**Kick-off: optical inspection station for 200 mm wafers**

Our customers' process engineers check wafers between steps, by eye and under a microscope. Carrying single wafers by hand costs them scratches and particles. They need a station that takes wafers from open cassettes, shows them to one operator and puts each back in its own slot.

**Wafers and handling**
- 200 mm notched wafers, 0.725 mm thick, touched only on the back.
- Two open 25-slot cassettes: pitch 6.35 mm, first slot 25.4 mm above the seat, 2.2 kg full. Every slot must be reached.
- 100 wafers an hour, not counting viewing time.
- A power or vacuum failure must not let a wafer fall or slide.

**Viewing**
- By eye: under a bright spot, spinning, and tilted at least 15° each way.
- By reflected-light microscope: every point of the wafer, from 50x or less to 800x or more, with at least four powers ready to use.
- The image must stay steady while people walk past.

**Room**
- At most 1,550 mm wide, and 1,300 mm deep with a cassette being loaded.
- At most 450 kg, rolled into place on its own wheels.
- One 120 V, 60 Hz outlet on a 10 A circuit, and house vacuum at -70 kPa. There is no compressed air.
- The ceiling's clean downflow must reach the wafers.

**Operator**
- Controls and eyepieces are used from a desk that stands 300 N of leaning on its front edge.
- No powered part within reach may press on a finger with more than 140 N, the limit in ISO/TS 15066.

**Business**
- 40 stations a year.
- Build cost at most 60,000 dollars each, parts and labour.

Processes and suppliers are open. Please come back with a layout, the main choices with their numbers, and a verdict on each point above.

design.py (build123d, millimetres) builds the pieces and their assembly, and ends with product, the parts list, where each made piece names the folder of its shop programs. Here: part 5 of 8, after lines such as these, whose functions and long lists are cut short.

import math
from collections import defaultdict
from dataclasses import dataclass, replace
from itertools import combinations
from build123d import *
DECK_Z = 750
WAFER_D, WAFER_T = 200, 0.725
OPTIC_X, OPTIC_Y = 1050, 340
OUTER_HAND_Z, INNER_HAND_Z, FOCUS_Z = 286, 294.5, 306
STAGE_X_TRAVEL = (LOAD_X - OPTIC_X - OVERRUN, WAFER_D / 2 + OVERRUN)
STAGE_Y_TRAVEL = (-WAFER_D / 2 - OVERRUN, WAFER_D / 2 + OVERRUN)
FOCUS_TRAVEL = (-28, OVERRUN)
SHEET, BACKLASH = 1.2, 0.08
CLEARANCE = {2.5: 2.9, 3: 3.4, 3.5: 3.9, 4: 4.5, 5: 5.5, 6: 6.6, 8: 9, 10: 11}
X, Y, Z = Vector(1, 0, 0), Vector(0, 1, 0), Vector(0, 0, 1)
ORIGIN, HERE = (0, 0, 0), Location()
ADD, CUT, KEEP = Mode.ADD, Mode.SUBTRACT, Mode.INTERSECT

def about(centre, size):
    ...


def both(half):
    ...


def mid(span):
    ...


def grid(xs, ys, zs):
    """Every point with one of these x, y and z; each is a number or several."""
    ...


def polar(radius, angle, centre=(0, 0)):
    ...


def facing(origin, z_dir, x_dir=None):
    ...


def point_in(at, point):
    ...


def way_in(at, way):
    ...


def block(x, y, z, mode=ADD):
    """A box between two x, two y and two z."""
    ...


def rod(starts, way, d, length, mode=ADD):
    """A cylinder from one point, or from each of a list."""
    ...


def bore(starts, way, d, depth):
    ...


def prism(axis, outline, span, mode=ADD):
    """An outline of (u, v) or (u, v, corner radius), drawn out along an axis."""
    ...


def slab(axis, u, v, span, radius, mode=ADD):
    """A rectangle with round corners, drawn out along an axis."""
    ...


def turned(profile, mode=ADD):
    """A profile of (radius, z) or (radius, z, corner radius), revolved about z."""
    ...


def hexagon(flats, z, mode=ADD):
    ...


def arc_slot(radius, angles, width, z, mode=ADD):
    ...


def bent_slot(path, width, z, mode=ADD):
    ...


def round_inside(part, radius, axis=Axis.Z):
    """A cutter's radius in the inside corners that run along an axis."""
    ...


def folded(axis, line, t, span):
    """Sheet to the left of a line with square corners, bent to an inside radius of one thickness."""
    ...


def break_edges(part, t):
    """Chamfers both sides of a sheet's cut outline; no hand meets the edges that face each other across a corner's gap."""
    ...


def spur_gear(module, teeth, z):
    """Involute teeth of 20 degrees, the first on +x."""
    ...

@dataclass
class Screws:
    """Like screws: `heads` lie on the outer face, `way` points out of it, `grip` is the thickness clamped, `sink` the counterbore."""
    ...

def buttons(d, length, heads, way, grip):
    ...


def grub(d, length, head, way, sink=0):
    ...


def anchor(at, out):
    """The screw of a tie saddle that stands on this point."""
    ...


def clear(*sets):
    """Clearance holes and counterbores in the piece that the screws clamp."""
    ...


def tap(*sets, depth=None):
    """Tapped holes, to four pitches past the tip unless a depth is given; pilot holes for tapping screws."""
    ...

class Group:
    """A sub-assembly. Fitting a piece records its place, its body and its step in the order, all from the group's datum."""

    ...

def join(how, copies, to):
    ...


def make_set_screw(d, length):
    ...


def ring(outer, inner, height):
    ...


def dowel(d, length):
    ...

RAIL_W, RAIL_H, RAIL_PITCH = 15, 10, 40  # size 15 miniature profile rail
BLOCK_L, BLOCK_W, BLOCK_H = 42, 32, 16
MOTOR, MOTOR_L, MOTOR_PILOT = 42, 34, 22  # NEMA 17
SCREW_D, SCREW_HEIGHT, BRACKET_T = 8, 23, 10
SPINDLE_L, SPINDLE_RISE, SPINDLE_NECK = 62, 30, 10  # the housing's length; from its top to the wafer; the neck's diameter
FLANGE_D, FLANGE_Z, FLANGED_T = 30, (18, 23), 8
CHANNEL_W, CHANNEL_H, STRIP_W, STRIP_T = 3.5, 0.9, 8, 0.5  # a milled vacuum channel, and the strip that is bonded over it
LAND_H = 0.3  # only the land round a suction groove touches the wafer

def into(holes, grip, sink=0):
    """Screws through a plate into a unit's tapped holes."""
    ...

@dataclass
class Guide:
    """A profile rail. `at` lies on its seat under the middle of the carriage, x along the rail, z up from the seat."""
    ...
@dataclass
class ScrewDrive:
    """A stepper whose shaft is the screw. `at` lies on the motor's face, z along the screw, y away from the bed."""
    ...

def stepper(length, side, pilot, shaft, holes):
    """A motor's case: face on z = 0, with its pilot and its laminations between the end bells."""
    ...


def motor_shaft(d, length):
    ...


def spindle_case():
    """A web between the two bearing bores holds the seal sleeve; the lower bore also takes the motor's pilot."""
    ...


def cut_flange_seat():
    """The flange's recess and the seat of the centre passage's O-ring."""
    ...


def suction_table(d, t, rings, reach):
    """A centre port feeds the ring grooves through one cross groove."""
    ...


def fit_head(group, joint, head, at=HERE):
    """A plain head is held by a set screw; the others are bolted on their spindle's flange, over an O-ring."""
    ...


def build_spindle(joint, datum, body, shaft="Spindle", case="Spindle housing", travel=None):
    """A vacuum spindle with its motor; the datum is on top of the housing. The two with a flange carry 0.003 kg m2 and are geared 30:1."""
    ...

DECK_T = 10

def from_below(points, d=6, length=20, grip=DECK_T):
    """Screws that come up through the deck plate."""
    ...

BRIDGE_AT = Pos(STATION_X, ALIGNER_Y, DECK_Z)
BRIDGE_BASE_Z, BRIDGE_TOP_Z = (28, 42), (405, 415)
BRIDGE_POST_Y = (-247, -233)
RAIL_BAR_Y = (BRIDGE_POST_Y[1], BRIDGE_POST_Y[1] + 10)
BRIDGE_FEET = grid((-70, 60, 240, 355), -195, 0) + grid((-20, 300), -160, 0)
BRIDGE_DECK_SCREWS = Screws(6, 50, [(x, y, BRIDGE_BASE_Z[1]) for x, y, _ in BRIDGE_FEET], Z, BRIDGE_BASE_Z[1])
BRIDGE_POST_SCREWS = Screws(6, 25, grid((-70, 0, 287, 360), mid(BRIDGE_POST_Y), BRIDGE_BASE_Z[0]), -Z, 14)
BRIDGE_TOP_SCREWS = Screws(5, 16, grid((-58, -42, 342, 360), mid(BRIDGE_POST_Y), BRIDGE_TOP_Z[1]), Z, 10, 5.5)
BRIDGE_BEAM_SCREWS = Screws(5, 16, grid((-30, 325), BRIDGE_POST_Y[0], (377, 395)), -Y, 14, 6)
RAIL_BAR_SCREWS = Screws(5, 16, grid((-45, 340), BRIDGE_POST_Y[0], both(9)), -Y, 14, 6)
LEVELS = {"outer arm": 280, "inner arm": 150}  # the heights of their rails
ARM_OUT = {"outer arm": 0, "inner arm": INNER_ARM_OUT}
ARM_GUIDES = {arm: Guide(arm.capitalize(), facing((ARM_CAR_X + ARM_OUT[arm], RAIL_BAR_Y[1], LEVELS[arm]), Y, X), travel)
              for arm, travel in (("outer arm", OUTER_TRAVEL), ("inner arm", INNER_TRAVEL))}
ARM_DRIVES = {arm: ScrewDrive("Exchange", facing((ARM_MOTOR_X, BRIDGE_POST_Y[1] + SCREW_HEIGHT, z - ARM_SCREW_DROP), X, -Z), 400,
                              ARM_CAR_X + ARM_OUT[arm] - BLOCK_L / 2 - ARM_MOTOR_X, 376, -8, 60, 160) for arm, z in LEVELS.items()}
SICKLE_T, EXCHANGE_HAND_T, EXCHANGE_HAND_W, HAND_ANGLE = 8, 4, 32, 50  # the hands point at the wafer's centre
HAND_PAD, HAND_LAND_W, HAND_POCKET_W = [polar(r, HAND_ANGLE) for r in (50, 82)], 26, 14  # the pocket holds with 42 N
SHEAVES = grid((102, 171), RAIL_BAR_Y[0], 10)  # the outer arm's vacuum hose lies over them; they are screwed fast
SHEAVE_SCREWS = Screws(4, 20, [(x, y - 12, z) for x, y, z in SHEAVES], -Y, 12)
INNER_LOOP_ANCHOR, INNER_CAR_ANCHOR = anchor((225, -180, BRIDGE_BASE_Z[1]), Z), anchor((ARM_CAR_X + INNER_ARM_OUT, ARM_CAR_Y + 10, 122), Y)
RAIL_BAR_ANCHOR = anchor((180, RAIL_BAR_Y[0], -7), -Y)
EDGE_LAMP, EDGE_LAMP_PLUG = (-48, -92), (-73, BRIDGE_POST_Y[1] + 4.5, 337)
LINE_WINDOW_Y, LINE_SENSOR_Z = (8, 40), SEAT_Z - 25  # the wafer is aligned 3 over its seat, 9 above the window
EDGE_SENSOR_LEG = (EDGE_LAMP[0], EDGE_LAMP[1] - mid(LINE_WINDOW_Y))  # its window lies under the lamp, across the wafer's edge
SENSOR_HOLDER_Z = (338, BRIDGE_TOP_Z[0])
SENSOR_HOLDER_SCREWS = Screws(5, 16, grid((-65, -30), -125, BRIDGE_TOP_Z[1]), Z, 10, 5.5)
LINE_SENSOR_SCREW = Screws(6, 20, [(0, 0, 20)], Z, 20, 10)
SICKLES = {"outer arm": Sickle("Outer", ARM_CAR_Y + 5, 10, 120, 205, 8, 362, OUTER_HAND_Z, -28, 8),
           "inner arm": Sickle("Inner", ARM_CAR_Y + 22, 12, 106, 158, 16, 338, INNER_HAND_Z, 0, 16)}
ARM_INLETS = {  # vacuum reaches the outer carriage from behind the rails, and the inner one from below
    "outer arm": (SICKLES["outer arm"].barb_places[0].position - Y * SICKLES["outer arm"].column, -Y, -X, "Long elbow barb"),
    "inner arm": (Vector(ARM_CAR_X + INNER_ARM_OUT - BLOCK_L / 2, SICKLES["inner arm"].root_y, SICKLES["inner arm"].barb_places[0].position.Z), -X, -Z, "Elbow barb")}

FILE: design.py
def fit_bridge(g):
    g.put("Sensor pillar", BRIDGE_AT * Pos(*EDGE_SENSOR_LEG), Z, 400)
    g.fasten(from_below([EDGE_SENSOR_LEG]).moved(BRIDGE_AT))
    sensor_at = BRIDGE_AT * Pos(*EDGE_SENSOR_LEG, LINE_SENSOR_Z)
    g.put("Line sensor", sensor_at)
    g.fasten(LINE_SENSOR_SCREW.moved(sensor_at))

    b = Group("exchange bridge", BRIDGE_AT)
    b.put("Bridge base")
    b.tie_mount("bridge", "Bridge base-1", (-78, -152, BRIDGE_BASE_Z[1]), Z, -Y)
    for name, x, y in (("arm hoses", -30, -180), ("bridge base", 225, -222)):
        b.tie_mount(name, "Bridge base-1", (x, y, BRIDGE_BASE_Z[1]), Z, X, rise=8)
    b.tie_saddle("inner loop", INNER_LOOP_ANCHOR, X, rise=8)
    motor_post = b.put("Bridge motor post")
    for name, z in (("motor post low", 150), ("motor post high", 282)):
        b.tie_mount(name, motor_post, (-73, BRIDGE_POST_Y[1], z), Y, Z, rise=7)
    b.tie_mount("end post", b.put("Bridge end post"), (310, BRIDGE_POST_Y[0], 70), -Y, X, rise=7)
    b.fasten(BRIDGE_POST_SCREWS)
    for arm, screw_drive in ARM_DRIVES.items():
        screw_drive.fit_home(b, arm)
    b.put("Bridge beam", HERE, Y)
    b.fasten(BRIDGE_BEAM_SCREWS)
    for (arm, z), bar in zip(LEVELS.items(), ("Upper rail bar", "Lower rail bar")):
        sickle = SICKLES[arm]
        b.put(bar, Pos(0, 0, z), Y)
        b.fasten(RAIL_BAR_SCREWS.moved(Pos(0, 0, z)))
        ARM_GUIDES[arm].fit(b, arm)
        b.put(f"{sickle.name} carriage", HERE, Y, body=arm)
        b.fasten(ARM_GUIDES[arm].carriage_screws(10), body=arm)
        ARM_DRIVES[arm].fit(b, arm)
    for arm, sickle in reversed(SICKLES.items()):
        a = Group(arm, BRIDGE_AT * Pos(ARM_OUT[arm], 0, 0), arm)
        a.put(f"{sickle.name} sickle")
        a.put(f"{sickle.name} hanger", HERE, -Z)
        a.fasten(sickle.hanger_screws)
        a.put("O ring", Pos(*sickle.channel[0], sickle.hand_z - LAND_H + 0.6), -Z)
        hand = a.put(f"{sickle.name} hand", HERE, -Z)
        join("glue", a.put(f"{sickle.name} hand strip", Pos(0, 0, sickle.hand_z - EXCHANGE_HAND_T), -Z), hand)
        a.tool(hand, (0, 0, sickle.hand_z), 0.055)
        a.fasten(sickle.hand_screws)
        root, tip = sickle.barb_places
        b.barb(arm, facing(*ARM_INLETS[arm][:3]), ARM_INLETS[arm][3], arm)
        b.barb(f"{arm} root", Pos(ARM_OUT[arm], 0, 0) * root, body=arm)
        a.barb(f"{arm} hanger", tip, feeds=(*sickle.channel[-1], sickle.hand_z - 1))
        b.mount(a, [Z * 1, X * -250])
        b.fasten(sickle.root_screws.moved(Pos(ARM_OUT[arm], 0, 0)), body=arm)
    lower = Pos(0, 0, LEVELS["inner arm"])
    b.put("Hose sheave", [lower * facing(p, -Y) for p in SHEAVES], -Y)
    b.fasten(SHEAVE_SCREWS.moved(lower))
    b.tie_mount("sheaves", "Lower rail bar-1", (66, RAIL_BAR_Y[0], LEVELS["inner arm"] - 4), -Y, Z, rise=7)
    b.tie_saddle("outer loop", RAIL_BAR_ANCHOR.moved(Pos(0, 0, LEVELS["outer arm"])), -X)
    b.tie_saddle("inner carriage", INNER_CAR_ANCHOR, -X, "inner arm")
    top = Group("bridge top", BRIDGE_AT)
    top.put("Bridge top")
    top.put("Edge lamp holder", HERE, -Z)
    top.fasten(SENSOR_HOLDER_SCREWS)
    top.put("Edge lamp", Pos(*EDGE_LAMP, SENSOR_HOLDER_Z[0]), -Z)
    g.put("Bridge foot", [BRIDGE_AT * Pos(*p) for p in BRIDGE_FEET])
    g.mount(b, Z, 400)
    g.fasten(BRIDGE_DECK_SCREWS.moved(BRIDGE_AT))
    g.mount(top, Z, 120)
    g.fasten(BRIDGE_TOP_SCREWS.moved(BRIDGE_AT))


# ---------------------------------------------------------------- Macro lamp: a gooseneck light guide on the bridge's corner

LAMP_BLOCK_X, LAMP_BLOCK_Y, LAMP_BLOCK_Z = (-84, -56), (BRIDGE_POST_Y[0] - 22, BRIDGE_POST_Y[0]), (368, 463)
LAMP_BLOCK_SCREWS = Screws(5, 25, grid(mid(LAMP_BLOCK_X), LAMP_BLOCK_Y[0], (378, 395)), -Y, 22, 6)
LAMP_ROD_AT = Pos(mid(LAMP_BLOCK_X), mid(LAMP_BLOCK_Y), LAMP_BLOCK_Z[1] - 35)
LAMP_ROD_D, LAMP_ROD_L = 14, 140
LAMP_ROD_GRUB = grub(4, 6, (LAMP_BLOCK_X[1], mid(LAMP_BLOCK_Y), LAMP_BLOCK_Z[1] - 15), X, 1)
LAMP_CLAMP_AT = LAMP_ROD_AT * Pos(0, 0, LAMP_ROD_L)
LAMP_CLAMP_GRUB = grub(4, 6, (14, 0, -10), X, 1)
GOOSENECK_LEAN = 20
GOOSENECK_AT = Pos(-8, 34, -8) * Rot(0, -GOOSENECK_LEAN, 0)  # in the clamp
GOOSENECK_GRUB = grub(4, 6, (-8, 49, -8), Y, 1)
GOOSENECK_D, FERRULE_D = 14, 16
GOOSENECK_BENDS = ((120, 36), (45, 90))  # radius and angle: over to the loader, then toward the operator
GOOSENECK_STRAIGHT = 174


def make_lamp_rod_block():
    with BuildPart() as part:
        slab("z", LAMP_BLOCK_X, LAMP_BLOCK_Y, LAMP_BLOCK_Z, 1.5)
        bore(LAMP_ROD_AT.position, Z, LAMP_ROD_D, 35)
        clear(LAMP_BLOCK_SCREWS)
        tap(LAMP_ROD_GRUB)
    return part.part


def make_lamp_rod():
    return dowel(LAMP_ROD_D - 0.04, LAMP_ROD_L)


def make_gooseneck_clamp():
    with BuildPart() as part:
        slab("z", (-26, 14), (-13, 49), (-22, 6), 4)
        bore(ORIGIN, -Z, LAMP_ROD_D, 22)
        bore(point_in(GOOSENECK_AT, (0, 0, -25)), way_in(GOOSENECK_AT, Z), FERRULE_D, 50)
        tap(LAMP_CLAMP_GRUB, GOOSENECK_GRUB)
    return part.part


def make_gooseneck():
    (radius, angle), (tip_radius, tip_angle) = GOOSENECK_BENDS
    over = Pos(0, 0, 32)
    straight = over * Pos(-radius, 0, 0) * Rot(0, -angle, 0) * Pos(radius, 0, 0)
    forward = straight * Pos(0, 0, GOOSENECK_STRAIGHT)
    tip = forward * Pos(0, tip_radius, 0) * Rot(-tip_angle, 0, 0) * Pos(0, -tip_radius, 0)
    with BuildPart() as part:
        turned([(0, -24), (FERRULE_D / 2 - 0.02, -24), (FERRULE_D / 2 - 0.02, 20), (11, 20), (11, 32), (0, 32)])
        for at, centre, axis, sweep_angle in ((over, (-radius, 0, 0), -Y, angle), (forward, (0, tip_radius, 0), -X, tip_angle)):
            with BuildSketch(Plane(at)):
                Circle(GOOSENECK_D / 2)
            revolve(axis=Axis(point_in(at, centre), way_in(at, axis)), revolution_arc=sweep_angle)
        rod(straight.position, way_in(straight, Z), GOOSENECK_D, GOOSENECK_STRAIGHT)
        ribs = [over * Pos(-radius, 0, 0) * Rot(0, -a, 0) * Pos(radius, 0, 0) for a in range(2, angle, 3)]
        ribs += [forward * Pos(0, tip_radius, 0) * Rot(-a, 0, 0) * Pos(0, -tip_radius, 0) for a in range(4, tip_angle, 8)]
        with Locations(*ribs, *[straight * Pos(0, 0, z) for z in range(3, GOOSENECK_STRAIGHT, 6)]):
            Cylinder(GOOSENECK_D / 2 + 0.6, 3.6)  # the hose's interlocked turns
        rod(tip.position, way_in(tip, Z), 18, 40)
        bore(point_in(tip, (0, 0, 38)), way_in(tip, Z), 9, 2)
    return part.part


def fit_macro_lamp(g):
    m = Group("macro lamp", BRIDGE_AT)
    m.put("Lamp rod block")
    m.put("Lamp rod", LAMP_ROD_AT)
    m.fasten(LAMP_ROD_GRUB)
    m.put("Gooseneck clamp", LAMP_CLAMP_AT)
    m.fasten(LAMP_CLAMP_GRUB.moved(LAMP_CLAMP_AT))
    m.put("Gooseneck", LAMP_CLAMP_AT * GOOSENECK_AT, way_in(GOOSENECK_AT, Z))
    m.fasten(GOOSENECK_GRUB.moved(LAMP_CLAMP_AT))
    g.mount(m, -Y)
    g.fasten(LAMP_BLOCK_SCREWS.moved(BRIDGE_AT))


# ---------------------------------------------------------------- Stage

STAGE_AT = Pos(OPTIC_X, OPTIC_Y, DECK_Z)
STAGE_BASE_Z = (50, 100)
STAGE_OUTLINE = [(60, -285), (285, -285), (285, -140), (250, -140, 12), (250, 335), (60, 335), (60, 215, 20), (-230, 215, 5), (-230, -140, 5), (60, -140, 20)]
STAGE_PADS = [(95, -225), (-190, -100), (-190, 170), (150, 225)]
STAGE_DECK_SCREWS = from_below(STAGE_PADS, 8, 90, DECK_T + STAGE_BASE_Z[0])
STAGE_EYES = [(-150, 130), (-150, -115), (225, 200), (225, -160)]  # M10 lifting eyes
X_GUIDES = [Guide("Stage x", Pos(0, y, STAGE_BASE_Z[1]), STAGE_X_TRAVEL, both(35), stopped=y < 0) for y in both(70)]
SADDLE_X, SADDLE_Z = (-60, 112), (130, 142)
X_DRIVE = ScrewDrive("Stage x", facing((236, 0, STAGE_BASE_Z[1] + SCREW_HEIGHT), -X, -Y), 462, 236 - SADDLE_X[1], 28, 2, 150, 40)
SADDLE_SCREWS = [guide.carriage_screws(SADDLE_Z[1] - STAGE_BASE_Z[1] - BLOCK_H, 14) for guide in X_GUIDES]
Y_GUIDES = [Guide("Stage y", facing((x, 0, SADDLE_Z[1]), Z, Y), STAGE_Y_TRAVEL, both(35), stopped=x < 0) for x in both(39)]
# The first rail of each pair, and the x rail's blocks, are pushed against two pins; the second rail is tightened as the carriage is run along.
DATUM_PIN, DATUM_PIN_PROUD, PIN_PRESS = (3, 10), 3, 0.02
X_RAIL_PINS = grid((-190, 140), X_GUIDES[0].at.position.Y - (RAIL_W + DATUM_PIN[0]) / 2, STAGE_BASE_Z[1])
X_BLOCK_PINS = grid(X_GUIDES[0].blocks, X_GUIDES[0].at.position.Y - (BLOCK_W + DATUM_PIN[0]) / 2, STAGE_BASE_Z[1] + BLOCK_H)
Y_RAIL_PINS = grid(Y_GUIDES[0].at.position.X - (RAIL_W + DATUM_PIN[0]) / 2, both(140), SADDLE_Z[1])
Y_SCREW_X, STAGE_TABLE_Y = 78, (-49, 58)
Y_DRIVE = ScrewDrive("Stage y", facing((Y_SCREW_X, 182, SADDLE_Z[1] + SCREW_HEIGHT), -Y, X), 360, 182 - STAGE_TABLE_Y[1], 28, 2, 150, 40)
STAGE_TABLE_Z = (SADDLE_Z[1] + BLOCK_H, SADDLE_Z[1] + BLOCK_H + 10)
STAGE_TABLE_SCREWS = [guide.carriage_screws(10) for guide in Y_GUIDES]
FOCUS_WALL_Y = (STAGE_TABLE_Y[0] - 12, STAGE_TABLE_Y[0])
FOCUS_WALL_SCREWS = Screws(4, 20, grid((-12, 12, 35), FOCUS_WALL_Y[0], mid(STAGE_TABLE_Z)), -Y, 12)
FOCUS_GUIDE = Guide("Focus", facing((0, FOCUS_WALL_Y[1], 232), Y, Z), FOCUS_TRAVEL)
FOCUS_DRIVE = ScrewDrive("Focus", Pos(56, FOCUS_WALL_Y[1] + SCREW_HEIGHT, 205), 63, 47, 25, -0.5, 100, 8, steadied=False)  # 1.25 um a step, 0.08 a microstep
FOCUS_CAR_SCREWS = FOCUS_GUIDE.carriage_screws(10)
STAGE_BASE_ANCHOR, FOCUS_WALL_ANCHOR = anchor((-15, 203, STAGE_BASE_Z[1]), Z), anchor((90, mid(FOCUS_WALL_Y), 229), X)
SADDLE_ANCHORS = anchor((10, 102, SADDLE_Z[0]), -Z), anchor((SADDLE_X[1] - 10, mid(FOCUS_WALL_Y), SADDLE_Z[1]), Z)
CHUCK_D, CHUCK_T = WAFER_D - 2, FLANGED_T
CHUCK_RINGS, CHUCK_ARCS = (20,), {42: 38, 64: 26, 89: 18}  # grooves; the arcs by radius, with the angle that they keep from the slot's middle
CHUCK_SLOT_W = EXCHANGE_HAND_W + 8
CHUCK_AT = Pos(0, 0, FOCUS_Z - SPINDLE_RISE)
# The chuck is levelled on three pairs of screws, one pushing and one pulling. With the stage docked, its slot is turned over each pair for the key,
# 5 degrees of which tilt the wafer by 9 um from edge to edge.
LEVEL_FLANGE_T, FOCUS_CAR_TOP, LEVEL_THREAD, LEVEL_SCREW_L = 7, 268, (4, 0.25), 8
LEVEL_PUSH = [(-24, -41, 0), (75, -7, 0), (8, 52, 0)]
LEVEL_PULL = Screws(3, 12, [(-24, -33, 0), (67, -7, 0), (8, 44, 0)], Z, CHUCK_AT.position.Z - FOCUS_CAR_TOP, 3)

LEVEL_EAR, LEVEL_WING = [(-30, -23, 3), (-30, -47, 3), (-18, -47, 3)], [(82, 0, 5), (15, 59, 5), (1, 59, 3)]  # outlines of flange and carriage round them
STAGE_VALVE_AT = Pos(262, -215, STAGE_BASE_Z[1])
STAGE_VALVE_PORTS = grid((10, -10), 18, 25)  # in, out
STAGE_VALVE_SCREWS = Screws(4, 12, grid(0, both(24), 4), Z, 4)


def make_datum_pin():
    return dowel(*DATUM_PIN)


def fit_datum_pins(group, plate, points, out):
    join("press", group.put("Datum pin", [facing(Vector(*p) + out * DATUM_PIN_PROUD, -out) for p in points], out), plate)


def datum_pin_holes(points, way):
    bore(points, way, DATUM_PIN[0] - PIN_PRESS, DATUM_PIN[1] - DATUM_PIN_PROUD + 1)


def make_stage_base():
    with BuildPart() as part:
        prism("z", STAGE_OUTLINE, STAGE_BASE_Z)
        tap(STAGE_DECK_SCREWS, STAGE_BASE_ANCHOR, STAGE_VALVE_SCREWS.moved(STAGE_VALVE_AT), *X_DRIVE.seat_screws, *[s for guide in X_GUIDES for s in guide.seat_screws])
        bore(STAGE_DECK_SCREWS.at_depth(STAGE_DECK_SCREWS.grip), Z, CLEARANCE[STAGE_DECK_SCREWS.d], 10)  # clear of the screws' plain shanks
        bore([(x, y, STAGE_BASE_Z[1]) for x, y in STAGE_EYES], -Z, 10, 22)
        clear(PORTAL_SCREWS)
        datum_pin_holes(X_RAIL_PINS, -Z)
        X_DRIVE.cut_home_seat(STAGE_BASE_Z[1] - STAGE_BASE_Z[0])
    return part.part


def make_stage_pad():
    return ring(70, CLEARANCE[8], STAGE_BASE_Z[0])


def make_stage_saddle():
    with BuildPart() as part:
        slab("z", SADDLE_X, (-180, 186), SADDLE_Z, 4)
        for guide in X_GUIDES:
            block(both(56), about(guide.at.position.Y, 46), (STAGE_BASE_Z[1] + BLOCK_H, SADDLE_Z[0]))
        block((SADDLE_X[1] - 20, SADDLE_X[1]), both(17), (111, SADDLE_Z[0]))
        X_DRIVE.cut_nut_seat(20)
        Y_DRIVE.cut_home_seat(SADDLE_Z[1] - SADDLE_Z[0])
        clear(*SADDLE_SCREWS)
        datum_pin_holes(Y_RAIL_PINS, -Z)
        datum_pin_holes(X_BLOCK_PINS, Z)
        tap(*SADDLE_ANCHORS, *Y_DRIVE.seat_screws, *[s for guide in Y_GUIDES for s in guide.seat_screws])
    return part.part


def make_stage_table():
    front = STAGE_TABLE_Y[1]
    with BuildPart() as part:
        prism("z", [(-56, STAGE_TABLE_Y[0], 3), (56, STAGE_TABLE_Y[0], 3), (56, front - 20, 4.5), (Y_SCREW_X, front - 20), (Y_SCREW_X, front), (-56, front, 3)], STAGE_TABLE_Z)
        block(about(Y_SCREW_X, 34), (front - 20, front), (153, 177))
        slab("z", both(23), both(23), STAGE_TABLE_Z, 4.5, CUT)  # the chuck's motor and its plug sink in here
        block((-56, 0), both(12), (STAGE_TABLE_Z[0] + 3, STAGE_TABLE_Z[1]), CUT)
        Y_DRIVE.cut_nut_seat(20)
        clear(*STAGE_TABLE_SCREWS)
        tap(FOCUS_WALL_SCREWS)
    return part.part


def make_focus_wall():
    with BuildPart() as part:
        prism("y", [(-20, STAGE_TABLE_Z[0] + 0.5), (54, STAGE_TABLE_Z[0] + 0.5), (90, 200, 3), (90, 238, 3), (20, 268, 3), (-20, 268, 3)], FOCUS_WALL_Y)
        tap(*FOCUS_GUIDE.seat_screws, *FOCUS_DRIVE.seat_screws, depth=12)
        clear(FOCUS_WALL_SCREWS)
        tap(FOCUS_WALL_ANCHOR)
        FOCUS_DRIVE.cut_home_seat(12)
    return part.part


def make_focus_carriage():
    back, side, top = FOCUS_WALL_Y[1] + BLOCK_H, MOTOR / 2 + 1, FOCUS_CAR_TOP
    with BuildPart() as part:
        block(both(18), (back, back + 10), (211, top))
        step = [(side - 2, back, 4.5), (side + 3, back - 5)]
        prism("z", [(0, back), *step, (side + 10, back - 5), (side + 10, 18), (side, 18), (side, back + 10, 4.5), (0, back + 10)], (246, top))
        prism("z", [(0, back), *step, (73, back - 5), (73, -15.5), (side + 10, -15.5, 8.5), (side + 10, 0), (side, 0), (side, back + 10)], (252, top))
        prism("z", [*LEVEL_EAR, (-18, back, 4.5), *step, (82, back - 5, 3), *LEVEL_WING, (1, side + 1, 3), (side, side + 1, 4.5), (side, back + 10, 4.5)], (256, top))
        FOCUS_DRIVE.cut_nut_seat(16)
        clear(FOCUS_CAR_SCREWS)
        tap(LEVEL_PULL.moved(CHUCK_AT))
    return part.part


def make_chuck_housing():
    with BuildPart() as part:
        prism("z", [*LEVEL_EAR, (-8, -32, 11), (30, -32, 10), (46, -15, 11), (82, -15, 3), *LEVEL_WING, (1, MOTOR / 2, 11), (-MOTOR / 2, MOTOR / 2, 3),
                    (-MOTOR / 2, -10, 11)], (-LEVEL_FLANGE_T, 0))
        spindle_case()
        clear(LEVEL_PULL)
        bore(LEVEL_PUSH, -Z, LEVEL_THREAD[0], LEVEL_FLANGE_T)
    return part.part


def make_levelling_screw():
    return make_set_screw(LEVEL_THREAD[0], LEVEL_SCREW_L)


def make_wafer_chuck():
    """A 200 mm wafer chuck; it rises past either exchange hand, for which it has one radial slot."""
    z = (SPINDLE_RISE - CHUCK_T, SPINDLE_RISE)
    with BuildPart() as part:
        suction_table(CHUCK_D, CHUCK_T, CHUCK_RINGS, max(CHUCK_ARCS))
        for radius, apart in CHUCK_ARCS.items():
            arc_slot(radius, (HAND_ANGLE + apart, HAND_ANGLE + 360 - apart), CHANNEL_W, (z[1] - 0.5, z[1]), CUT)
        cut_flange_seat()
        bent_slot([HAND_PAD[0], polar(CHUCK_D / 2, HAND_ANGLE)], CHUCK_SLOT_W, z, CUT)
    return part.part


def make_wafer():
    """200 mm, with a 90 degree notch 1 deep."""
    with BuildPart() as part:
        rod(ORIGIN, Z, WAFER_D, WAFER_T)
        prism("z", [(0, WAFER_D / 2 - 1), (2, WAFER_D / 2 + 1), (-2, WAFER_D / 2 + 1)], (0, WAFER_T), CUT)
    return part.part


def make_stage_valve():
    with BuildPart() as part:
        slab("z", both(18), both(30), (0, 4), 3)
        slab("z", both(18), both(18), (4, 52), 2)
        clear(STAGE_VALVE_SCREWS)
    return part.part


def make_stage_valve_coil():
    with BuildPart() as part:
        slab("z", both(17), both(17), (52, 100), 5)
        rod((0, 0, 100), Z, 12, 8)
    return part.part


def fit_stage(g):
    s = Group("stage", STAGE_AT)
    fit_datum_pins(s, s.put("Stage base"), X_RAIL_PINS, Z)
    X_DRIVE.fit_home(s, "stage x", 60)
    for guide in X_GUIDES:
        guide.fit(s, "stage x")
    s.tie_mount("stage board", "Stage base-1", (225, 280, STAGE_BASE_Z[1]), Z, -Y, rise=10)
    s.tie_saddle("stage base", STAGE_BASE_ANCHOR, -X)
    for name, y in (("stage flank", 165), ("stage side", 70)):
        s.tie_mount(name, "Stage base-1", (250, y, mid(STAGE_BASE_Z)), X, -Y, rise=7)
    for name, y in (("valve hose", -95), ("chuck hose", 110)):
        s.tie_mount(name, "Stage base-1", (239, y, STAGE_BASE_Z[1]), Z, Y, rise=7)
    saddle = Group("saddle", STAGE_AT, "stage x")
    plate = saddle.put("Stage saddle")
    fit_datum_pins(saddle, plate, Y_RAIL_PINS, Z)
    fit_datum_pins(saddle, plate, X_BLOCK_PINS, -Z)
    saddle.tie_saddle("under saddle", SADDLE_ANCHORS[0], X)
    saddle.tie_saddle("on saddle", SADDLE_ANCHORS[1], Y)
    saddle.tie_mount("saddle edge", "Stage saddle-1", (SADDLE_X[1], 55, SADDLE_Z[1] - 4), X, (Z / 2 - Y).normalized())
    Y_DRIVE.fit_home(saddle, "stage y")
    s.mount(saddle)
    s.fasten(*SADDLE_SCREWS, body="stage x")
    X_DRIVE.fit(s, "stage x")
    s.body = "stage x"
    for guide in Y_GUIDES:
        guide.fit(s, "stage y")
    focus = Group("focus", STAGE_AT, "stage y")
    focus.put("Focus wall")
    focus.tie_saddle("focus wall", FOCUS_WALL_ANCHOR, -Y)
    FOCUS_DRIVE.fit_home(focus, "focus")
    FOCUS_GUIDE.fit(focus, "focus")
    focus.put("Focus carriage", HERE, Y, body="focus")
    focus.fasten(FOCUS_CAR_SCREWS, body="focus")
    FOCUS_DRIVE.fit(focus, "focus")
    s.put("Stage table", body="stage y")
    s.fasten(*STAGE_TABLE_SCREWS, body="stage y")
    s.mount(focus, -Y)
    s.fasten(FOCUS_WALL_SCREWS, body="stage y")
    Y_DRIVE.fit(s, "stage y")
    s.mount(build_spindle("chuck turn", STAGE_AT * CHUCK_AT, "focus", "Chuck spindle", "Chuck housing"), Z, 120)
    s.put("Levelling screw", [CHUCK_AT * Pos(*p) for p in LEVEL_PUSH], Z, 10, "focus")
    s.fasten(LEVEL_PULL.moved(CHUCK_AT), body="focus")
    s.tool(fit_head(s, "chuck turn", "Wafer chuck", CHUCK_AT), (0, 0, FOCUS_Z), 0.055)
    s.body = "frame"
    s.unit([("Stage valve", STAGE_VALVE_AT), ("Stage valve coil", STAGE_VALVE_AT)])
    s.fasten(STAGE_VALVE_SCREWS.moved(STAGE_VALVE_AT))
    s.put("Portal", HERE, Z, 250)
    s.fasten(PORTAL_SCREWS)
    s.tie_mount("lamp cable", "Stage base-1", (250, -105, mid(STAGE_BASE_Z)), X, -Z)
    s.tie_mount("portal leg", "Portal-1", (PORTAL_X[1], 280, 250), X, Z, rise=8)
    s.tie_mount("portal beam", "Portal-1", (PORTAL_X[1], 110, 345), X, -Y, rise=8)
    s.put("Portal socket", HERE, X)
    s.fasten(PORTAL_SOCKET_SCREWS)
    join("glue", s.put("Tie mount", Pos(80, -170, PORTAL_Z[1] - PORTAL_PAD_H)), "Portal-1")
    g.put("Stage pad", [STAGE_AT * Pos(*p) for p in STAGE_PADS])
    g.mount(s, Z, 400)
    g.fasten(STAGE_DECK_SCREWS.moved(STAGE_AT), beyond=(Y * 10, Z * -145, X * 600))


# ---------------------------------------------------------------- Portal and microscope, from the stage's datum

PORTAL_X, PORTAL_Y, PORTAL_Z = (60, 190), (-285, 335), (STAGE_BASE_Z[1], 395)
PORTAL_GAP_Y, PORTAL_GAP_Z, PORTAL_WALL = (-205, 255), 318, 12
PORTAL_PAD_H, PORTAL_STOCK, PORTAL_LEDGE_Y = 2, 3, (110, 320)
PORTAL_PADS = [((-16, 56), about(y, 32)) for y in (130, 300)] + [((156, 184), (-86, -32))]  # milled seats of the bench and the mirror box
PORTAL_SCREWS = Screws(8, 55, grid((85, 165), (-245, 295), STAGE_BASE_Z[0]), -Z, 50, 10)
PORTAL_SOCKET_SCREWS = Screws(4, 25, grid(PORTAL_X[1] + 18, (-135, -110), 343), X, 18)
PORTAL_CLIPS_AT = [Pos(x, y, PORTAL_Z[1] - PORTAL_PAD_H) for x, y in ((97, -206), (159, 69))]
BENCH_X, BENCH_Y, BENCH_Z = (-112, 68), (35, 552), (PORTAL_Z[1], PORTAL_Z[1] + 15)
BENCH_SCREWS = Screws(6, 25, grid((-5, 40), (130, 300), BENCH_Z[1]), Z, 15)
HEAD_X, HEAD_Y, HEAD_TOP = 60, (-46, 72), 515
HEAD_SCREWS = Screws(6, 25, grid(both(42), (44, 62), BENCH_Z[0]), -Z, 15)
LIGHT_Z, VIEW_Z, CUBE = 435, 482, 25  # the illuminator's axis, the eyepiece beam, the splitter cubes
TUBE_LENS_Z = 459
HEAD_PLATE_T, JUNCTION_DEPTH = 3, 30
HEAD_PLATE_SCREWS = Screws(4, 12, grid(both(48), HEAD_Y[0] - HEAD_PLATE_T, (422, 502)), -Y, HEAD_PLATE_T)
HEAD_SOCKET_SCREWS = Screws(3, 10, grid(-95, HEAD_Y[0], about(481, 12)), Y, HEAD_PLATE_T)
JUNCTION_SCREWS = Screws(3, 35, grid((2, 34), HEAD_Y[0] - HEAD_PLATE_T - JUNCTION_DEPTH, 490), -Y, JUNCTION_DEPTH)
CELL, CELL_PLAY = (44, 30), 0.06  # the pockets of the cubes' cells
CELL_SCREW = buttons(4, 12, [(-15, HEAD_Y[0] - HEAD_PLATE_T, 0)], -Y, HEAD_PLATE_T)
CELLS_AT = [Pos(0, 0, z) for z in (LIGHT_Z, VIEW_Z)]
COVER_TOP = 511
COVER_SCREWS = [buttons(3, 8, grid(x, (110, 500), mid(BENCH_Z)), way, SHEET) for x, way in ((BENCH_X[0] - SHEET, -X), (BENCH_X[1] + SHEET, X))]
LENS_T = 8
RELAY_D, RELAY_Y = 35, (194, 474)  # the tube lens's image lies just before the relay tube, which carries it to the eyepieces at 1:1
RELAY_L, RELAY_AT = RELAY_Y[1] - RELAY_Y[0], facing((0, RELAY_Y[0], VIEW_Z), Y)
RELAY_SCREWS = Screws(4, 16, grid(both(29), mid(RELAY_Y), BENCH_Z[1] + 8), Z, 8)
EYE_Y, EYE_ANGLE = 560, 45
EYE_AT = Pos(0, EYE_Y, VIEW_Z) * Rot(-EYE_ANGLE, 0, 0)  # where the beam turns up to the eyepieces
PRISM = 20  # one reflection in its silvered base turns the beam; with the cube's, the image is the right way round
PRISM_AT = Pos(0, EYE_Y, VIEW_Z) * Rot(EYE_ANGLE / 2, 0, 0)  # on the middle of the base
TUBE_SOCKET_Z, TUBE_SOCKET_D, DOVETAIL_D = (14, 36), 50, 30
TUBE_SOCKET_SCREWS = Screws(3, 25, [(*polar(21, a), TUBE_SOCKET_Z[1]) for a in (0, 90, 180)], Z, TUBE_SOCKET_Z[1] - TUBE_SOCKET_Z[0], 3.5)
DOVETAIL_GRUB = grub(4, 10, (0, -TUBE_SOCKET_D / 2, TUBE_SOCKET_Z[1] - 3.5), -Y, 0.67)
PRISM_SCREWS = Screws(5, 25, grid(both(24), about(EYE_Y, 50), BENCH_Z[0]), -Z, 15)
EYE_SPAN = 64

OBJECTIVES, PARFOCAL, NOSE_TILT, NOSE_R = 5, 60, 15, 27
NOSE_CONE = NOSE_R / math.sin(math.radians(NOSE_TILT))  # from an objective's shoulder to where all their axes meet
NOSE_AT = Pos(0, 0, FOCUS_Z + WAFER_T + PARFOCAL + NOSE_CONE) * Rot(-NOSE_TILT, 0, 0) * Pos(0, 0, -85)  # on the carrier's face
SEATS_AT = [Rot(0, 0, 360 * k / OBJECTIVES) * Pos(0, 0, 85) * Rot(NOSE_TILT, 0, 0) * Pos(0, 0, -NOSE_CONE) for k in range(OBJECTIVES)]
NOSE_MODULE, NOSE_TEETH, PINION_TEETH, NOSE_GEAR_Z, PINION_GEAR_Z = 1, 88, 20, (-7, -1), (9, 15)
NOSE_MOTOR_AT = facing((0, -NOSE_MODULE * (NOSE_TEETH + PINION_TEETH) / 2, 8), -Z, X)
NOSE_MOTOR = (32, 28)  # length, side
NOSE_MOTOR_HOLES = Screws(2.5, 3, grid(both(11.5), both(11.5), 0), Z, 0)  # NEMA 11
NOSE_MOTOR_SCREWS = into(NOSE_MOTOR_HOLES, 8, 3).moved(NOSE_MOTOR_AT)
NOSE_AXLE_Z, NOSE_AXLE_THREAD = (-15, 1), (5, 9)  # its ground shoulder carries the bearings and enters a reamed hole; M5, and its length
PINION_GRUB = grub(3, 5, (7, 0, 18.5), X)
NOSE_SEAT_D, OBJECTIVE_THREAD = 18.99, (25, 0.75)  # M7 for the 626 bearings
CLICKS = [(*polar(36, 360 * k / OBJECTIVES), NOSE_GEAR_Z[1]) for k in range(OBJECTIVES)]
CLICK_AT, CLICK_TRAVEL = Pos(*CLICKS[1][:2]), (-0.5, 1)
CLICK_THREAD, CLICK_L, CLICK_PIN_D, CLICK_HOLE_D = 8, 16, 5, 3  # the nose climbs out at 37 degrees, with 0.16 N m
CLICK_DROP = (CLICK_PIN_D - math.sqrt(CLICK_PIN_D ** 2 - CLICK_HOLE_D ** 2)) / 2  # of the round nose into a hole
NOSE_MAGNET_AT, NOSE_SENSOR_AT = Pos(*polar(30, 198), NOSE_GEAR_Z[1] - 2), Pos(-26, -9, 0)
NOSE_SENSOR_SCREW = Screws(3, 12, [(-4, -10, 4)], -X, 8)
CARRIER_W, TURRET_R, GEAR_COVER_WALL = 44, 42, 1.5
GEAR_COVER_SCREWS = [buttons(3, 8, [(side * (CARRIER_W / 2 + 3), NOSE_MOTOR_AT.position.Y, 4)], X * side, 3) for side in both(1)]
CARRIER_SCREWS = Screws(4, 16, grid(both(52), (-12, 14), BENCH_Z[1] - 8), -Z, 8)

PORT_AT = Pos(0, 0, HEAD_TOP)
PORT_SCREWS = Screws(4, 16, [(*polar(27, a), 18) for a in (30, 150, 270)], Z, 12, 5)
PORT_GRUB = grub(4, 10, (0, 36, 12), Y, 6)
C_MOUNT, C_MOUNT_RELIEF = (25.4, 25.4 / 32), ((50, 51.2), 24)  # 1 inch, 32 threads an inch; the relief's span and diameter
CAMERA_LENS_Z = 36  # its shoulder; it brings the image down to 17.5 behind the C-mount's flange, at 0.3x
THUMB_SCREWS_AT = [Rot(0, 0, a) * facing((15, 0, 33), X) for a in (-60, 50)]

LAMP_X = 255  # the lamp's axis runs along y here
MIRROR_BOX_X, MIRROR_BOX_Y = about(LAMP_X, 60), (-86, 26)
MIRROR_BOX_SCREWS = Screws(6, 18, grid(167, (-73, -45), PORTAL_Z[1] + 10), Z, 10)
ILLUMINATOR_GRUB = grub(4, 10, (MIRROR_BOX_X[0] + 6, 0, LIGHT_Z + 28), Z)
LAMP_SPACER_T, LAMP_SHIELD_T, LAMP_WINDOW_D = 3, 1, 26
LAMP_AT = facing((LAMP_X, MIRROR_BOX_Y[0] - LAMP_SPACER_T, LIGHT_Z), -Y, X)  # y up, z rearward
MIRROR_FLAT = 14
MIRROR_GRUB = grub(4, 10, (LAMP_X + 10, MIRROR_BOX_Y[1], LIGHT_Z), Y, MIRROR_BOX_Y[1] - MIRROR_FLAT - 10)  # on the flat, it sets the mirror's roll
LAMP_HOUSE, LAMP_WALL = (78, 102, 92), 4
LAMP_HOUSE_SCREWS = Screws(4, 16, grid(both(21), both(19), LAMP_WALL + LAMP_SHIELD_T), Z, LAMP_SHIELD_T + LAMP_WALL + LAMP_SPACER_T)
LAMP_LID_SCREWS = Screws(3, 10, grid(both(33), both(45), LAMP_HOUSE[2] + 5), Z, 5, 2.5)
LAMP_SOCKET_SCREWS = Screws(3, 8, grid(both(8), -28, LAMP_HOUSE[2] + 5), Z, 5, 2.5)
FILAMENT_Z, REFLECTOR_R = 42, 22
LAMP_HOOD_Z, LAMP_FLUES_Z = (26, 80), (45, 59)
LAMP_HOOD_GAP = 10  # room for the brake's die between the bends
LAMP_HOOD_SCREWS = buttons(3, 6, grid(both(30), LAMP_HOUSE[1] / 2 + SHEET, mid(LAMP_HOOD_Z)), Y, SHEET)
LAMP_CABLE_AT, LAMP_CABLE_HOLE_D = facing((0, LAMP_WALL - LAMP_HOUSE[1] / 2, LAMP_HOUSE[2] - 22), -Y), 11
GRIP_RINGS = ((25, 37), (70, 82))  # along the illuminator tube, from the head
FIELD_LENS_SEAT, STOP_SEATS = -1, (55, 103)  # the field stop lies in the lens's focus, the aperture stop in the filament's image
IRIS_D, IRIS_L, IRIS_SWING = 28, 9, 41.5
IRIS_AT = {"field iris": facing(Z * STOP_SEATS[0], -Z, X), "aperture iris": Pos(0, 0, STOP_SEATS[1])}
IRIS_LEVER_AT, LEVER_SLOT_W = facing((9, 0, 5.5), X), 5
LEVER_SLOTS = [(at * IRIS_LEVER_AT).position for at in IRIS_AT.values()]  # the middle of each one's floor


def portal_casting(stock=0):
    """Iron, hollow toward the stage, with a ledge for the microscope; a sling goes round its beam. `stock` lies on feet and pads."""
    (left, right), (rear, front), w = PORTAL_X, PORTAL_Y, PORTAL_WALL
    foot, top = PORTAL_Z[0] - stock, PORTAL_Z[1] - PORTAL_PAD_H
    with BuildPart() as hollows:
        for y in ((rear + w, 20), (30, front - w)):
            block((left + w, right - w), y, (PORTAL_Z[0] + 24, top - w))
        fillet(hollows.edges(), 6)
    with BuildPart() as part:
        block(PORTAL_X, PORTAL_Y, (foot, top))
        fillet(part.edges().filter_by_position(Axis.Z, foot + 1, top), 5)
        prism("x", [(PORTAL_GAP_Y[0], foot), (PORTAL_GAP_Y[1], foot), (PORTAL_GAP_Y[1], PORTAL_GAP_Z, 10), (PORTAL_GAP_Y[0], PORTAL_GAP_Z, 10)], PORTAL_X, CUT)
        add(hollows.part, mode=CUT)
        prism("y", [(-20, top, 3), (-20, top - 15, 3), (left, top - 24, 6), (left, top - 36), (left + 6, top - 36), (left + 6, top)], PORTAL_LEDGE_Y)
        for x, y in PORTAL_PADS:
            slab("z", x, y, (top, PORTAL_Z[1] + stock), 5)
    return part.part


def make_portal():
    with BuildPart() as part:
        add(portal_casting())
        tap(PORTAL_SCREWS)
        tap(BENCH_SCREWS, MIRROR_BOX_SCREWS, PORTAL_SOCKET_SCREWS, depth=30)
    return part.part


def make_portal_socket():
    with BuildPart() as part:
        slab("x", (-185, -100), about(343, 26), (PORTAL_X[1], PORTAL_X[1] + 18), 4)
        clear(PORTAL_SOCKET_SCREWS)
    return part.part


def make_optics_bench():
    (left, right), (rear, front) = BENCH_X, BENCH_Y
    with BuildPart() as part:
        prism("z", [(-HEAD_X, rear, 3), (right, rear, 3), (right, front, 3), (left, front, 3), (left, HEAD_Y[1] + 1, 3), (-HEAD_X, HEAD_Y[1] + 1, 6.5)], BENCH_Z)
        slab("z", both(32), about(EYE_Y, 78), BENCH_Z, 3)
        round_inside(part, 3)
        clear(BENCH_SCREWS, HEAD_SCREWS, PRISM_SCREWS)
        tap(RELAY_SCREWS, *COVER_SCREWS)
    return part.part


def make_microscope_head():
    """Both splitter cubes go in from the rear, the tube lens from the top."""
    with BuildPart() as part:
        block(both(HEAD_X), HEAD_Y, (BENCH_Z[1], HEAD_TOP))
        fillet(part.edges().filter_by(Axis.Y).group_by(Axis.Z)[-1], 6)
        rod(PORT_AT.position, Z, 68, 6)
        bore((0, 0, BENCH_Z[1]), Z, 20, 60)
        bore((0, 0, TUBE_LENS_Z), Z, 24, 70)
        for z in (LIGHT_Z, VIEW_Z):
            slab("y", both(CELL[0] / 2), about(z, CELL[1]), (HEAD_Y[0], 15), 8.5, CUT)
        bore((HEAD_X, 0, LIGHT_Z), -X, 22, HEAD_X)
        bore((HEAD_X, 0, LIGHT_Z), -X, 36, 10)
        bore((0, HEAD_Y[1], VIEW_Z), -Y, 22, HEAD_Y[1])
        bore(JUNCTION_SCREWS.at_depth(JUNCTION_DEPTH + HEAD_PLATE_T)[1], Y, 4, 5)
        tap(HEAD_SCREWS, HEAD_PLATE_SCREWS, CARRIER_SCREWS, PORT_SCREWS.moved(PORT_AT))
    return part.part


def make_splitter_cube():
    with BuildPart() as part:
        Box(CUBE, CUBE, CUBE)
    return part.part


def make_cube_cell():
    """The cube is cemented in its groove on the bench; the pocket's walls set it square, and it draws out for cleaning"""
    with BuildPart() as part:
        slab("y", *[about(0, size - CELL_PLAY) for size in CELL], (HEAD_Y[0], 2 - CUBE / 2), 8.5)
        block(about(0, CUBE + CELL_PLAY), both(CUBE / 2), both(CELL[1]), CUT)
        tap(CELL_SCREW)
        bore(JUNCTION_SCREWS.seen_from(CELLS_AT[1]).at_depth(JUNCTION_DEPTH + HEAD_PLATE_T)[0], Y, 4.5, 3)  # clears a screw's tip
    return part.part


def lens(d):
    with BuildPart() as part:
        with BuildSketch(Plane.XZ):
            with BuildLine():
                Polyline((0, LENS_T), (0, 0), (d / 2 - 0.03, 0), (d / 2 - 0.03, LENS_T - 2))
                TangentArc((0, LENS_T), (d / 2 - 0.03, LENS_T - 2), tangent=(1, 0))
            make_face()
        revolve(axis=Axis.Z)
    return part.part


def make_tube_lens():
    return lens(24)


def make_relay_lens():
    return lens(30)


def make_head_plate():
    """Closes the head; its tongue carries the socket of the nosepiece cable."""
    with BuildPart() as part:
        prism("y", [(-55, 415, 3), (55, 415, 3), (55, 509, 3), (-55, 509, 3), (-55, 494, 2), (-110, 494, 3), (-110, 468, 3), (-55, 468, 2)], (HEAD_Y[0] - HEAD_PLATE_T, HEAD_Y[0]))
        clear(HEAD_PLATE_SCREWS, HEAD_SOCKET_SCREWS, *[CELL_SCREW.moved(at) for at in CELLS_AT])
        tap(JUNCTION_SCREWS)
    return part.part


def make_head_socket():
    with BuildPart() as part:
        slab("y", (-110, -80), about(481, 24), (-100, HEAD_Y[0] - HEAD_PLATE_T), 3)
        slab("x", (-100, -84), about(481, 20), (-80, -30), 4)
        tap(HEAD_SOCKET_SCREWS, depth=8)
    return part.part


def make_junction_box():
    with BuildPart() as part:
        slab("y", (-8, 42), (472, 504), (HEAD_Y[0] - HEAD_PLATE_T - JUNCTION_DEPTH, HEAD_Y[0] - HEAD_PLATE_T), 3)
        clear(JUNCTION_SCREWS)
    return part.part


def make_microscope_cover():
    left, right, front, relief = BENCH_X[0] - SHEET, BENCH_X[1] + SHEET, BENCH_Y[1] + 4, 2 * SHEET + 0.3
    rear = HEAD_Y[1] - relief
    with BuildPart() as part:
        folded("y", [(right, BENCH_Z[0] + 1), (right, COVER_TOP), (left, COVER_TOP), (left, BENCH_Z[0] + 1)], SHEET, (HEAD_Y[1] + 0.5, front - relief))
        folded("x", [(front, BENCH_Z[0] + 1), (front, COVER_TOP), (front - 20, COVER_TOP)], SHEET, (left + relief, right - relief))
        folded("x", [(rear + 20, COVER_TOP), (rear, COVER_TOP), (rear, BENCH_Z[0] + 1)], SHEET, (left + relief, -HEAD_X - 2))
        folded("z", [(HEAD_X + 0.5, rear), (right, rear), (right, rear + 20)], SHEET, (BENCH_Z[1] + 0.5, COVER_TOP - relief))
        block(both(32.5), (front - 5, front), (BENCH_Z[0], COVER_TOP), CUT)
        clear(*COVER_SCREWS)
        break_edges(part, SHEET)
    return part.part


def make_relay_holder():
    foot = BENCH_Z[1]
    half = [(36, foot), (36, foot + 8), (22, foot + 8, 3), (22, VIEW_Z + 22, 10)]
    with BuildPart() as part:
        prism("y", half + [(-x, *rest) for x, *rest in half[::-1]], about(mid(RELAY_Y), 14))
        bore(RELAY_AT.position, Y, RELAY_D + 0.1, RELAY_L)
        clear(RELAY_SCREWS)
    return part.part


def make_relay_tube():
    with BuildPart() as part:
        add(ring(RELAY_D, 26, RELAY_L))
        bore([ORIGIN, Z * (RELAY_L - LENS_T)], Z, 30, LENS_T)
    return part.part


def make_prism_housing():
    """The prism is cemented on the floor of the slanted window."""
    back = EYE_Y - 37
    high, low = (tuple(point_in(EYE_AT, (0, y, TUBE_SOCKET_Z[0])))[1:] for y in (-TUBE_SOCKET_D / 2, 40))
    with BuildPart() as window:
        slab("y", both(PRISM / 2 + 6.6), (0, 24), (-45, 30), 6.5)
    with BuildPart() as part:
        prism("x", [(back, BENCH_Z[1]), (low[0], BENCH_Z[1]), low, high, (back, high[1])], both(32))
        add(PRISM_AT * window.part, mode=CUT)
        tap(PRISM_SCREWS, TUBE_SOCKET_SCREWS.moved(EYE_AT))
    return part.part


def make_eyepiece_prism():
    """The beam enters and leaves square to the end faces, through their middles."""
    slope = math.radians(EYE_ANGLE / 2)
    base, height = PRISM / 2 / math.sin(slope), PRISM * math.cos(slope)
    top = base - PRISM * math.sin(slope)
    with BuildPart() as part:
        prism("x", [(-base, 0), (base, 0), (top, height), (-top, height)], both(PRISM / 2))
    return part.part


def make_tube_socket():
    """Takes the binocular tube's ring dovetail; one screw clamps it with the eyepieces level."""
    (low, high), r = TUBE_SOCKET_Z, TUBE_SOCKET_D / 2
    with BuildPart() as part:
        turned([(18, low), (r, low), (r, high), (DOVETAIL_D / 2, high), (DOVETAIL_D / 2, low + 12), (18, low + 12)])
        clear(TUBE_SOCKET_SCREWS)
        tap(DOVETAIL_GRUB)
    return part.part


def make_binocular_neck():
    r, seat = DOVETAIL_D / 2 - 0.02, TUBE_SOCKET_Z[1]
    dovetail = [(11, seat - 7), (r, seat - 7), (r, seat - 6), (13, seat - 3), (13, seat - 1), (r, seat - 1), (r, seat)]
    with BuildPart() as part:
        turned([*dovetail, (21, seat), (21, 60), (24, 60), (24, 66), (22.5, 66), (22.5, 104), (25, 104), (25, 112), (11, 112)])
        slab("z", both(22), both(26), (112, 182), 10)
        rod(grid(both(EYE_SPAN / 2), 0, 182), Z, 30, 24)
        bore(grid(both(EYE_SPAN / 2), 0, 206), -Z, 23.2, 22)  # standard eyepiece sleeves
        bore((-22, 0, 150), X, 20, 44)
    return part.part


def make_binocular_prism_cases():
    with BuildPart() as part:
        prism("y", [(22, 118), (44, 118, 3), (60, 138, 3), (60, 172, 3), (50, 182), (22, 182)], both(16))
        mirror(about=Plane.YZ)
        rod((-22, 0, 150), X, 20, 44)
    return part.part


def make_eyepiece():
    with BuildPart() as part:
        turned([(0, 186), (11.59, 186), (11.59, 206), (17.5, 206), (17.5, 222), (16, 222), (16, 228), (17.5, 228), (17.5, 246, 3), (11, 246), (11, 242), (0, 242)])
    return part.part


def make_nosepiece_carrier():
    """A wedge under the head: its slanted face carries the turret and the motor."""
    top, slope = BENCH_Z[1], math.tan(math.radians(NOSE_TILT))
    step, *face = (tuple(point_in(NOSE_AT, (0, y, z)))[1:] for y, z in ((-36, 8), (-72, 8), (8 * slope - 72, 0), (44, 0)))
    with BuildPart() as part:
        prism("x", [(step[0] + (top - step[1]) * slope, top), step, *face, (face[-1][0], top)], both(CARRIER_W / 2))
        block(both(58), (-20, face[-1][0]), (top - 8, top))
        round_inside(part, 6.5)
        rod(NOSE_AT.position, way_in(NOSE_AT, -Z), 9, 3)
        bore((0, 0, top), -Z, 18, 40)
        bore(point_in(NOSE_AT, NOSE_MOTOR_AT.position), way_in(NOSE_AT, -Z), MOTOR_PILOT, 8)
        clear(CARRIER_SCREWS, NOSE_MOTOR_SCREWS.moved(NOSE_AT))
        bore(NOSE_MOTOR_SCREWS.moved(NOSE_AT).at_depth(0), way_in(NOSE_AT, Z), 5.5, NOSE_MOTOR_SCREWS.sink)
        tap(*[s.moved(NOSE_AT) for s in (NOSE_SENSOR_SCREW.moved(NOSE_SENSOR_AT), *GEAR_COVER_SCREWS)])
        for d, depth in ((6, 5), (NOSE_AXLE_THREAD[0], 16)):
            bore(point_in(NOSE_AT, Z * -3), way_in(NOSE_AT, Z), d, depth)
        bore((NOSE_AT * CLICK_AT).position, way_in(NOSE_AT, Z), CLICK_THREAD, CLICK_L + 4)  # M8
    return part.part


def make_nosepiece():
    """Five threaded seats on a cone, under a ring of teeth; the click stop drops into a hole for each."""
    with BuildPart() as part:
        spur_gear(NOSE_MODULE, NOSE_TEETH, NOSE_GEAR_Z)
        turned([(0, NOSE_GEAR_Z[0]), (TURRET_R, NOSE_GEAR_Z[0]), (TURRET_R, -13), (12, -21), (0, -21)])
        for seat in SEATS_AT:
            bore(seat.position, way_in(seat, -Z), 29, 6)
            bore(seat.position, way_in(seat, Z), OBJECTIVE_THREAD[0], 6.5)
            bore(seat.position, way_in(seat, Z), 18, 20)
        bore((0, 0, -3), -Z, NOSE_SEAT_D, 20)
        bore(ORIGIN, -Z, 16, 3)
        bore(CLICKS, -Z, CLICK_HOLE_D, 2)
        bore(NOSE_MAGNET_AT.position, Z, 4.1, 2)
    return part.part


def make_nosepiece_axle():
    (head, shoulder), (d, length) = NOSE_AXLE_Z, NOSE_AXLE_THREAD
    with BuildPart() as part:
        rod(Z * head, -Z, 10, 4.5)
        rod(Z * head, Z, 5.996, shoulder - head)
        rod(Z * shoulder, Z, d, length)
        hexagon(3, (head - 4.5, head - 2), CUT)
    return part.part

def make_click_stop_body():
    low, high = CLICK_TRAVEL
    with BuildPart() as part:
        rod(ORIGIN, Z, CLICK_THREAD, CLICK_L)
        bore(ORIGIN, Z, CLICK_PIN_D + 0.06, CLICK_L)
        bore(Z * (3 + low), Z, CLICK_PIN_D + 1.1, 2 + high - low)
    return part.part


def make_click_stop_pin():
    r, nose = CLICK_PIN_D / 2, NOSE_GEAR_Z[1] - CLICK_DROP + 0.02
    with BuildPart() as part:
        turned([(0, nose), (r, nose, r - 0.01), (r, 3), (r + 0.5, 3), (r + 0.5, 5), (0, 5)])
    return part.part


def make_index_magnet():
    with BuildPart() as part:
        rod(ORIGIN, Z, 4, 2)
    return part.part


def make_nosepiece_sensor():
    with BuildPart() as part:
        slab("x", (-19, 4), (0, 8), both(4), 1)
        clear(NOSE_SENSOR_SCREW)
    return part.part


def make_objective():
    with BuildPart() as part:
        turned([(0, 4), (12.5, 4), (12.5, 0), (14, 0), (14, -14), (13, -14), (13, -46), (7, -56), (0, -56)])
    return part.part


def make_nosepiece_motor():
    return stepper(*NOSE_MOTOR, MOTOR_PILOT, 5, NOSE_MOTOR_HOLES)


def make_nosepiece_motor_shaft():
    return motor_shaft(5, 22)


def make_gear_cover():
    """Guards the nosepiece's gears; its lip keeps their wear off the wafer"""
    y, wall = NOSE_MOTOR_AT.position.Y, GEAR_COVER_WALL
    rooms = [(ORIGIN, NOSE_MODULE * (NOSE_TEETH + 2) + 2, 8), (Y * y, NOSE_MODULE * (PINION_TEETH + 2) + 2, 15)]
    with BuildPart() as part:
        slab("x", about(y, 16), (-3, 8), both(CARRIER_W / 2 + 3), 2)
        block(both(CARRIER_W / 2), about(y, 16), (0, 8), CUT)
        for centre, d, depth in rooms:
            rod(centre, -Z, d + 2 * wall, depth + wall)
        for centre, d, depth in rooms:
            bore(centre, -Z, d, depth)
        bore(ORIGIN, -Z, 2 * TURRET_R + 1.2, 20)
        clear(*GEAR_COVER_SCREWS)
    return part.part


def make_nosepiece_pinion():
    with BuildPart() as part:
        spur_gear(NOSE_MODULE, PINION_TEETH, PINION_GEAR_Z)
        rod((0, 0, PINION_GEAR_Z[1]), Z, 14, 7)
        bore((0, 0, PINION_GEAR_Z[0]), Z, 5, 13)
        tap(PINION_GRUB)
    return part.part


def make_port_base():
    with BuildPart() as part:
        turned([(20, 6), (34, 6), (36, 8), (36, 18), (20, 18)])
        clear(PORT_SCREWS)
        tap(PORT_GRUB)
    return part.part


def make_port_collar():
    with BuildPart() as part:
        turned([(12, 7), (19.98, 7), (19.98, 18), (36, 18), (36, 23), (31, 25), (31, 38, 2), (26, 42), (15, 42), (15, 27), (12, 27)])
        for at in THUMB_SCREWS_AT:
            bore(point_in(at, (0, 0, -1)), way_in(at, Z), 4, 20)
    return part.part


def make_camera_mount():
    crest, ((low, high), root) = C_MOUNT[0] / 2, C_MOUNT_RELIEF
    with BuildPart() as part:
        turned([(10.5, 28), (14.98, 28), (14.98, 42), (24, 42), (24, 44), (17, low), (root / 2, low), (root / 2, high), (crest, high), (crest, 53.5), (crest - 0.5, 54), (10.5, 54)])
        bore(Z * CAMERA_LENS_Z, -Z, 24, LENS_T)
    return part.part


def make_thumb_screw():
    with BuildPart() as part:
        turned([(0, 0), (1.5, 0), (2, 0.5), (2, 20), (5, 20), (5, 28, 1), (0, 28)])
    return part.part
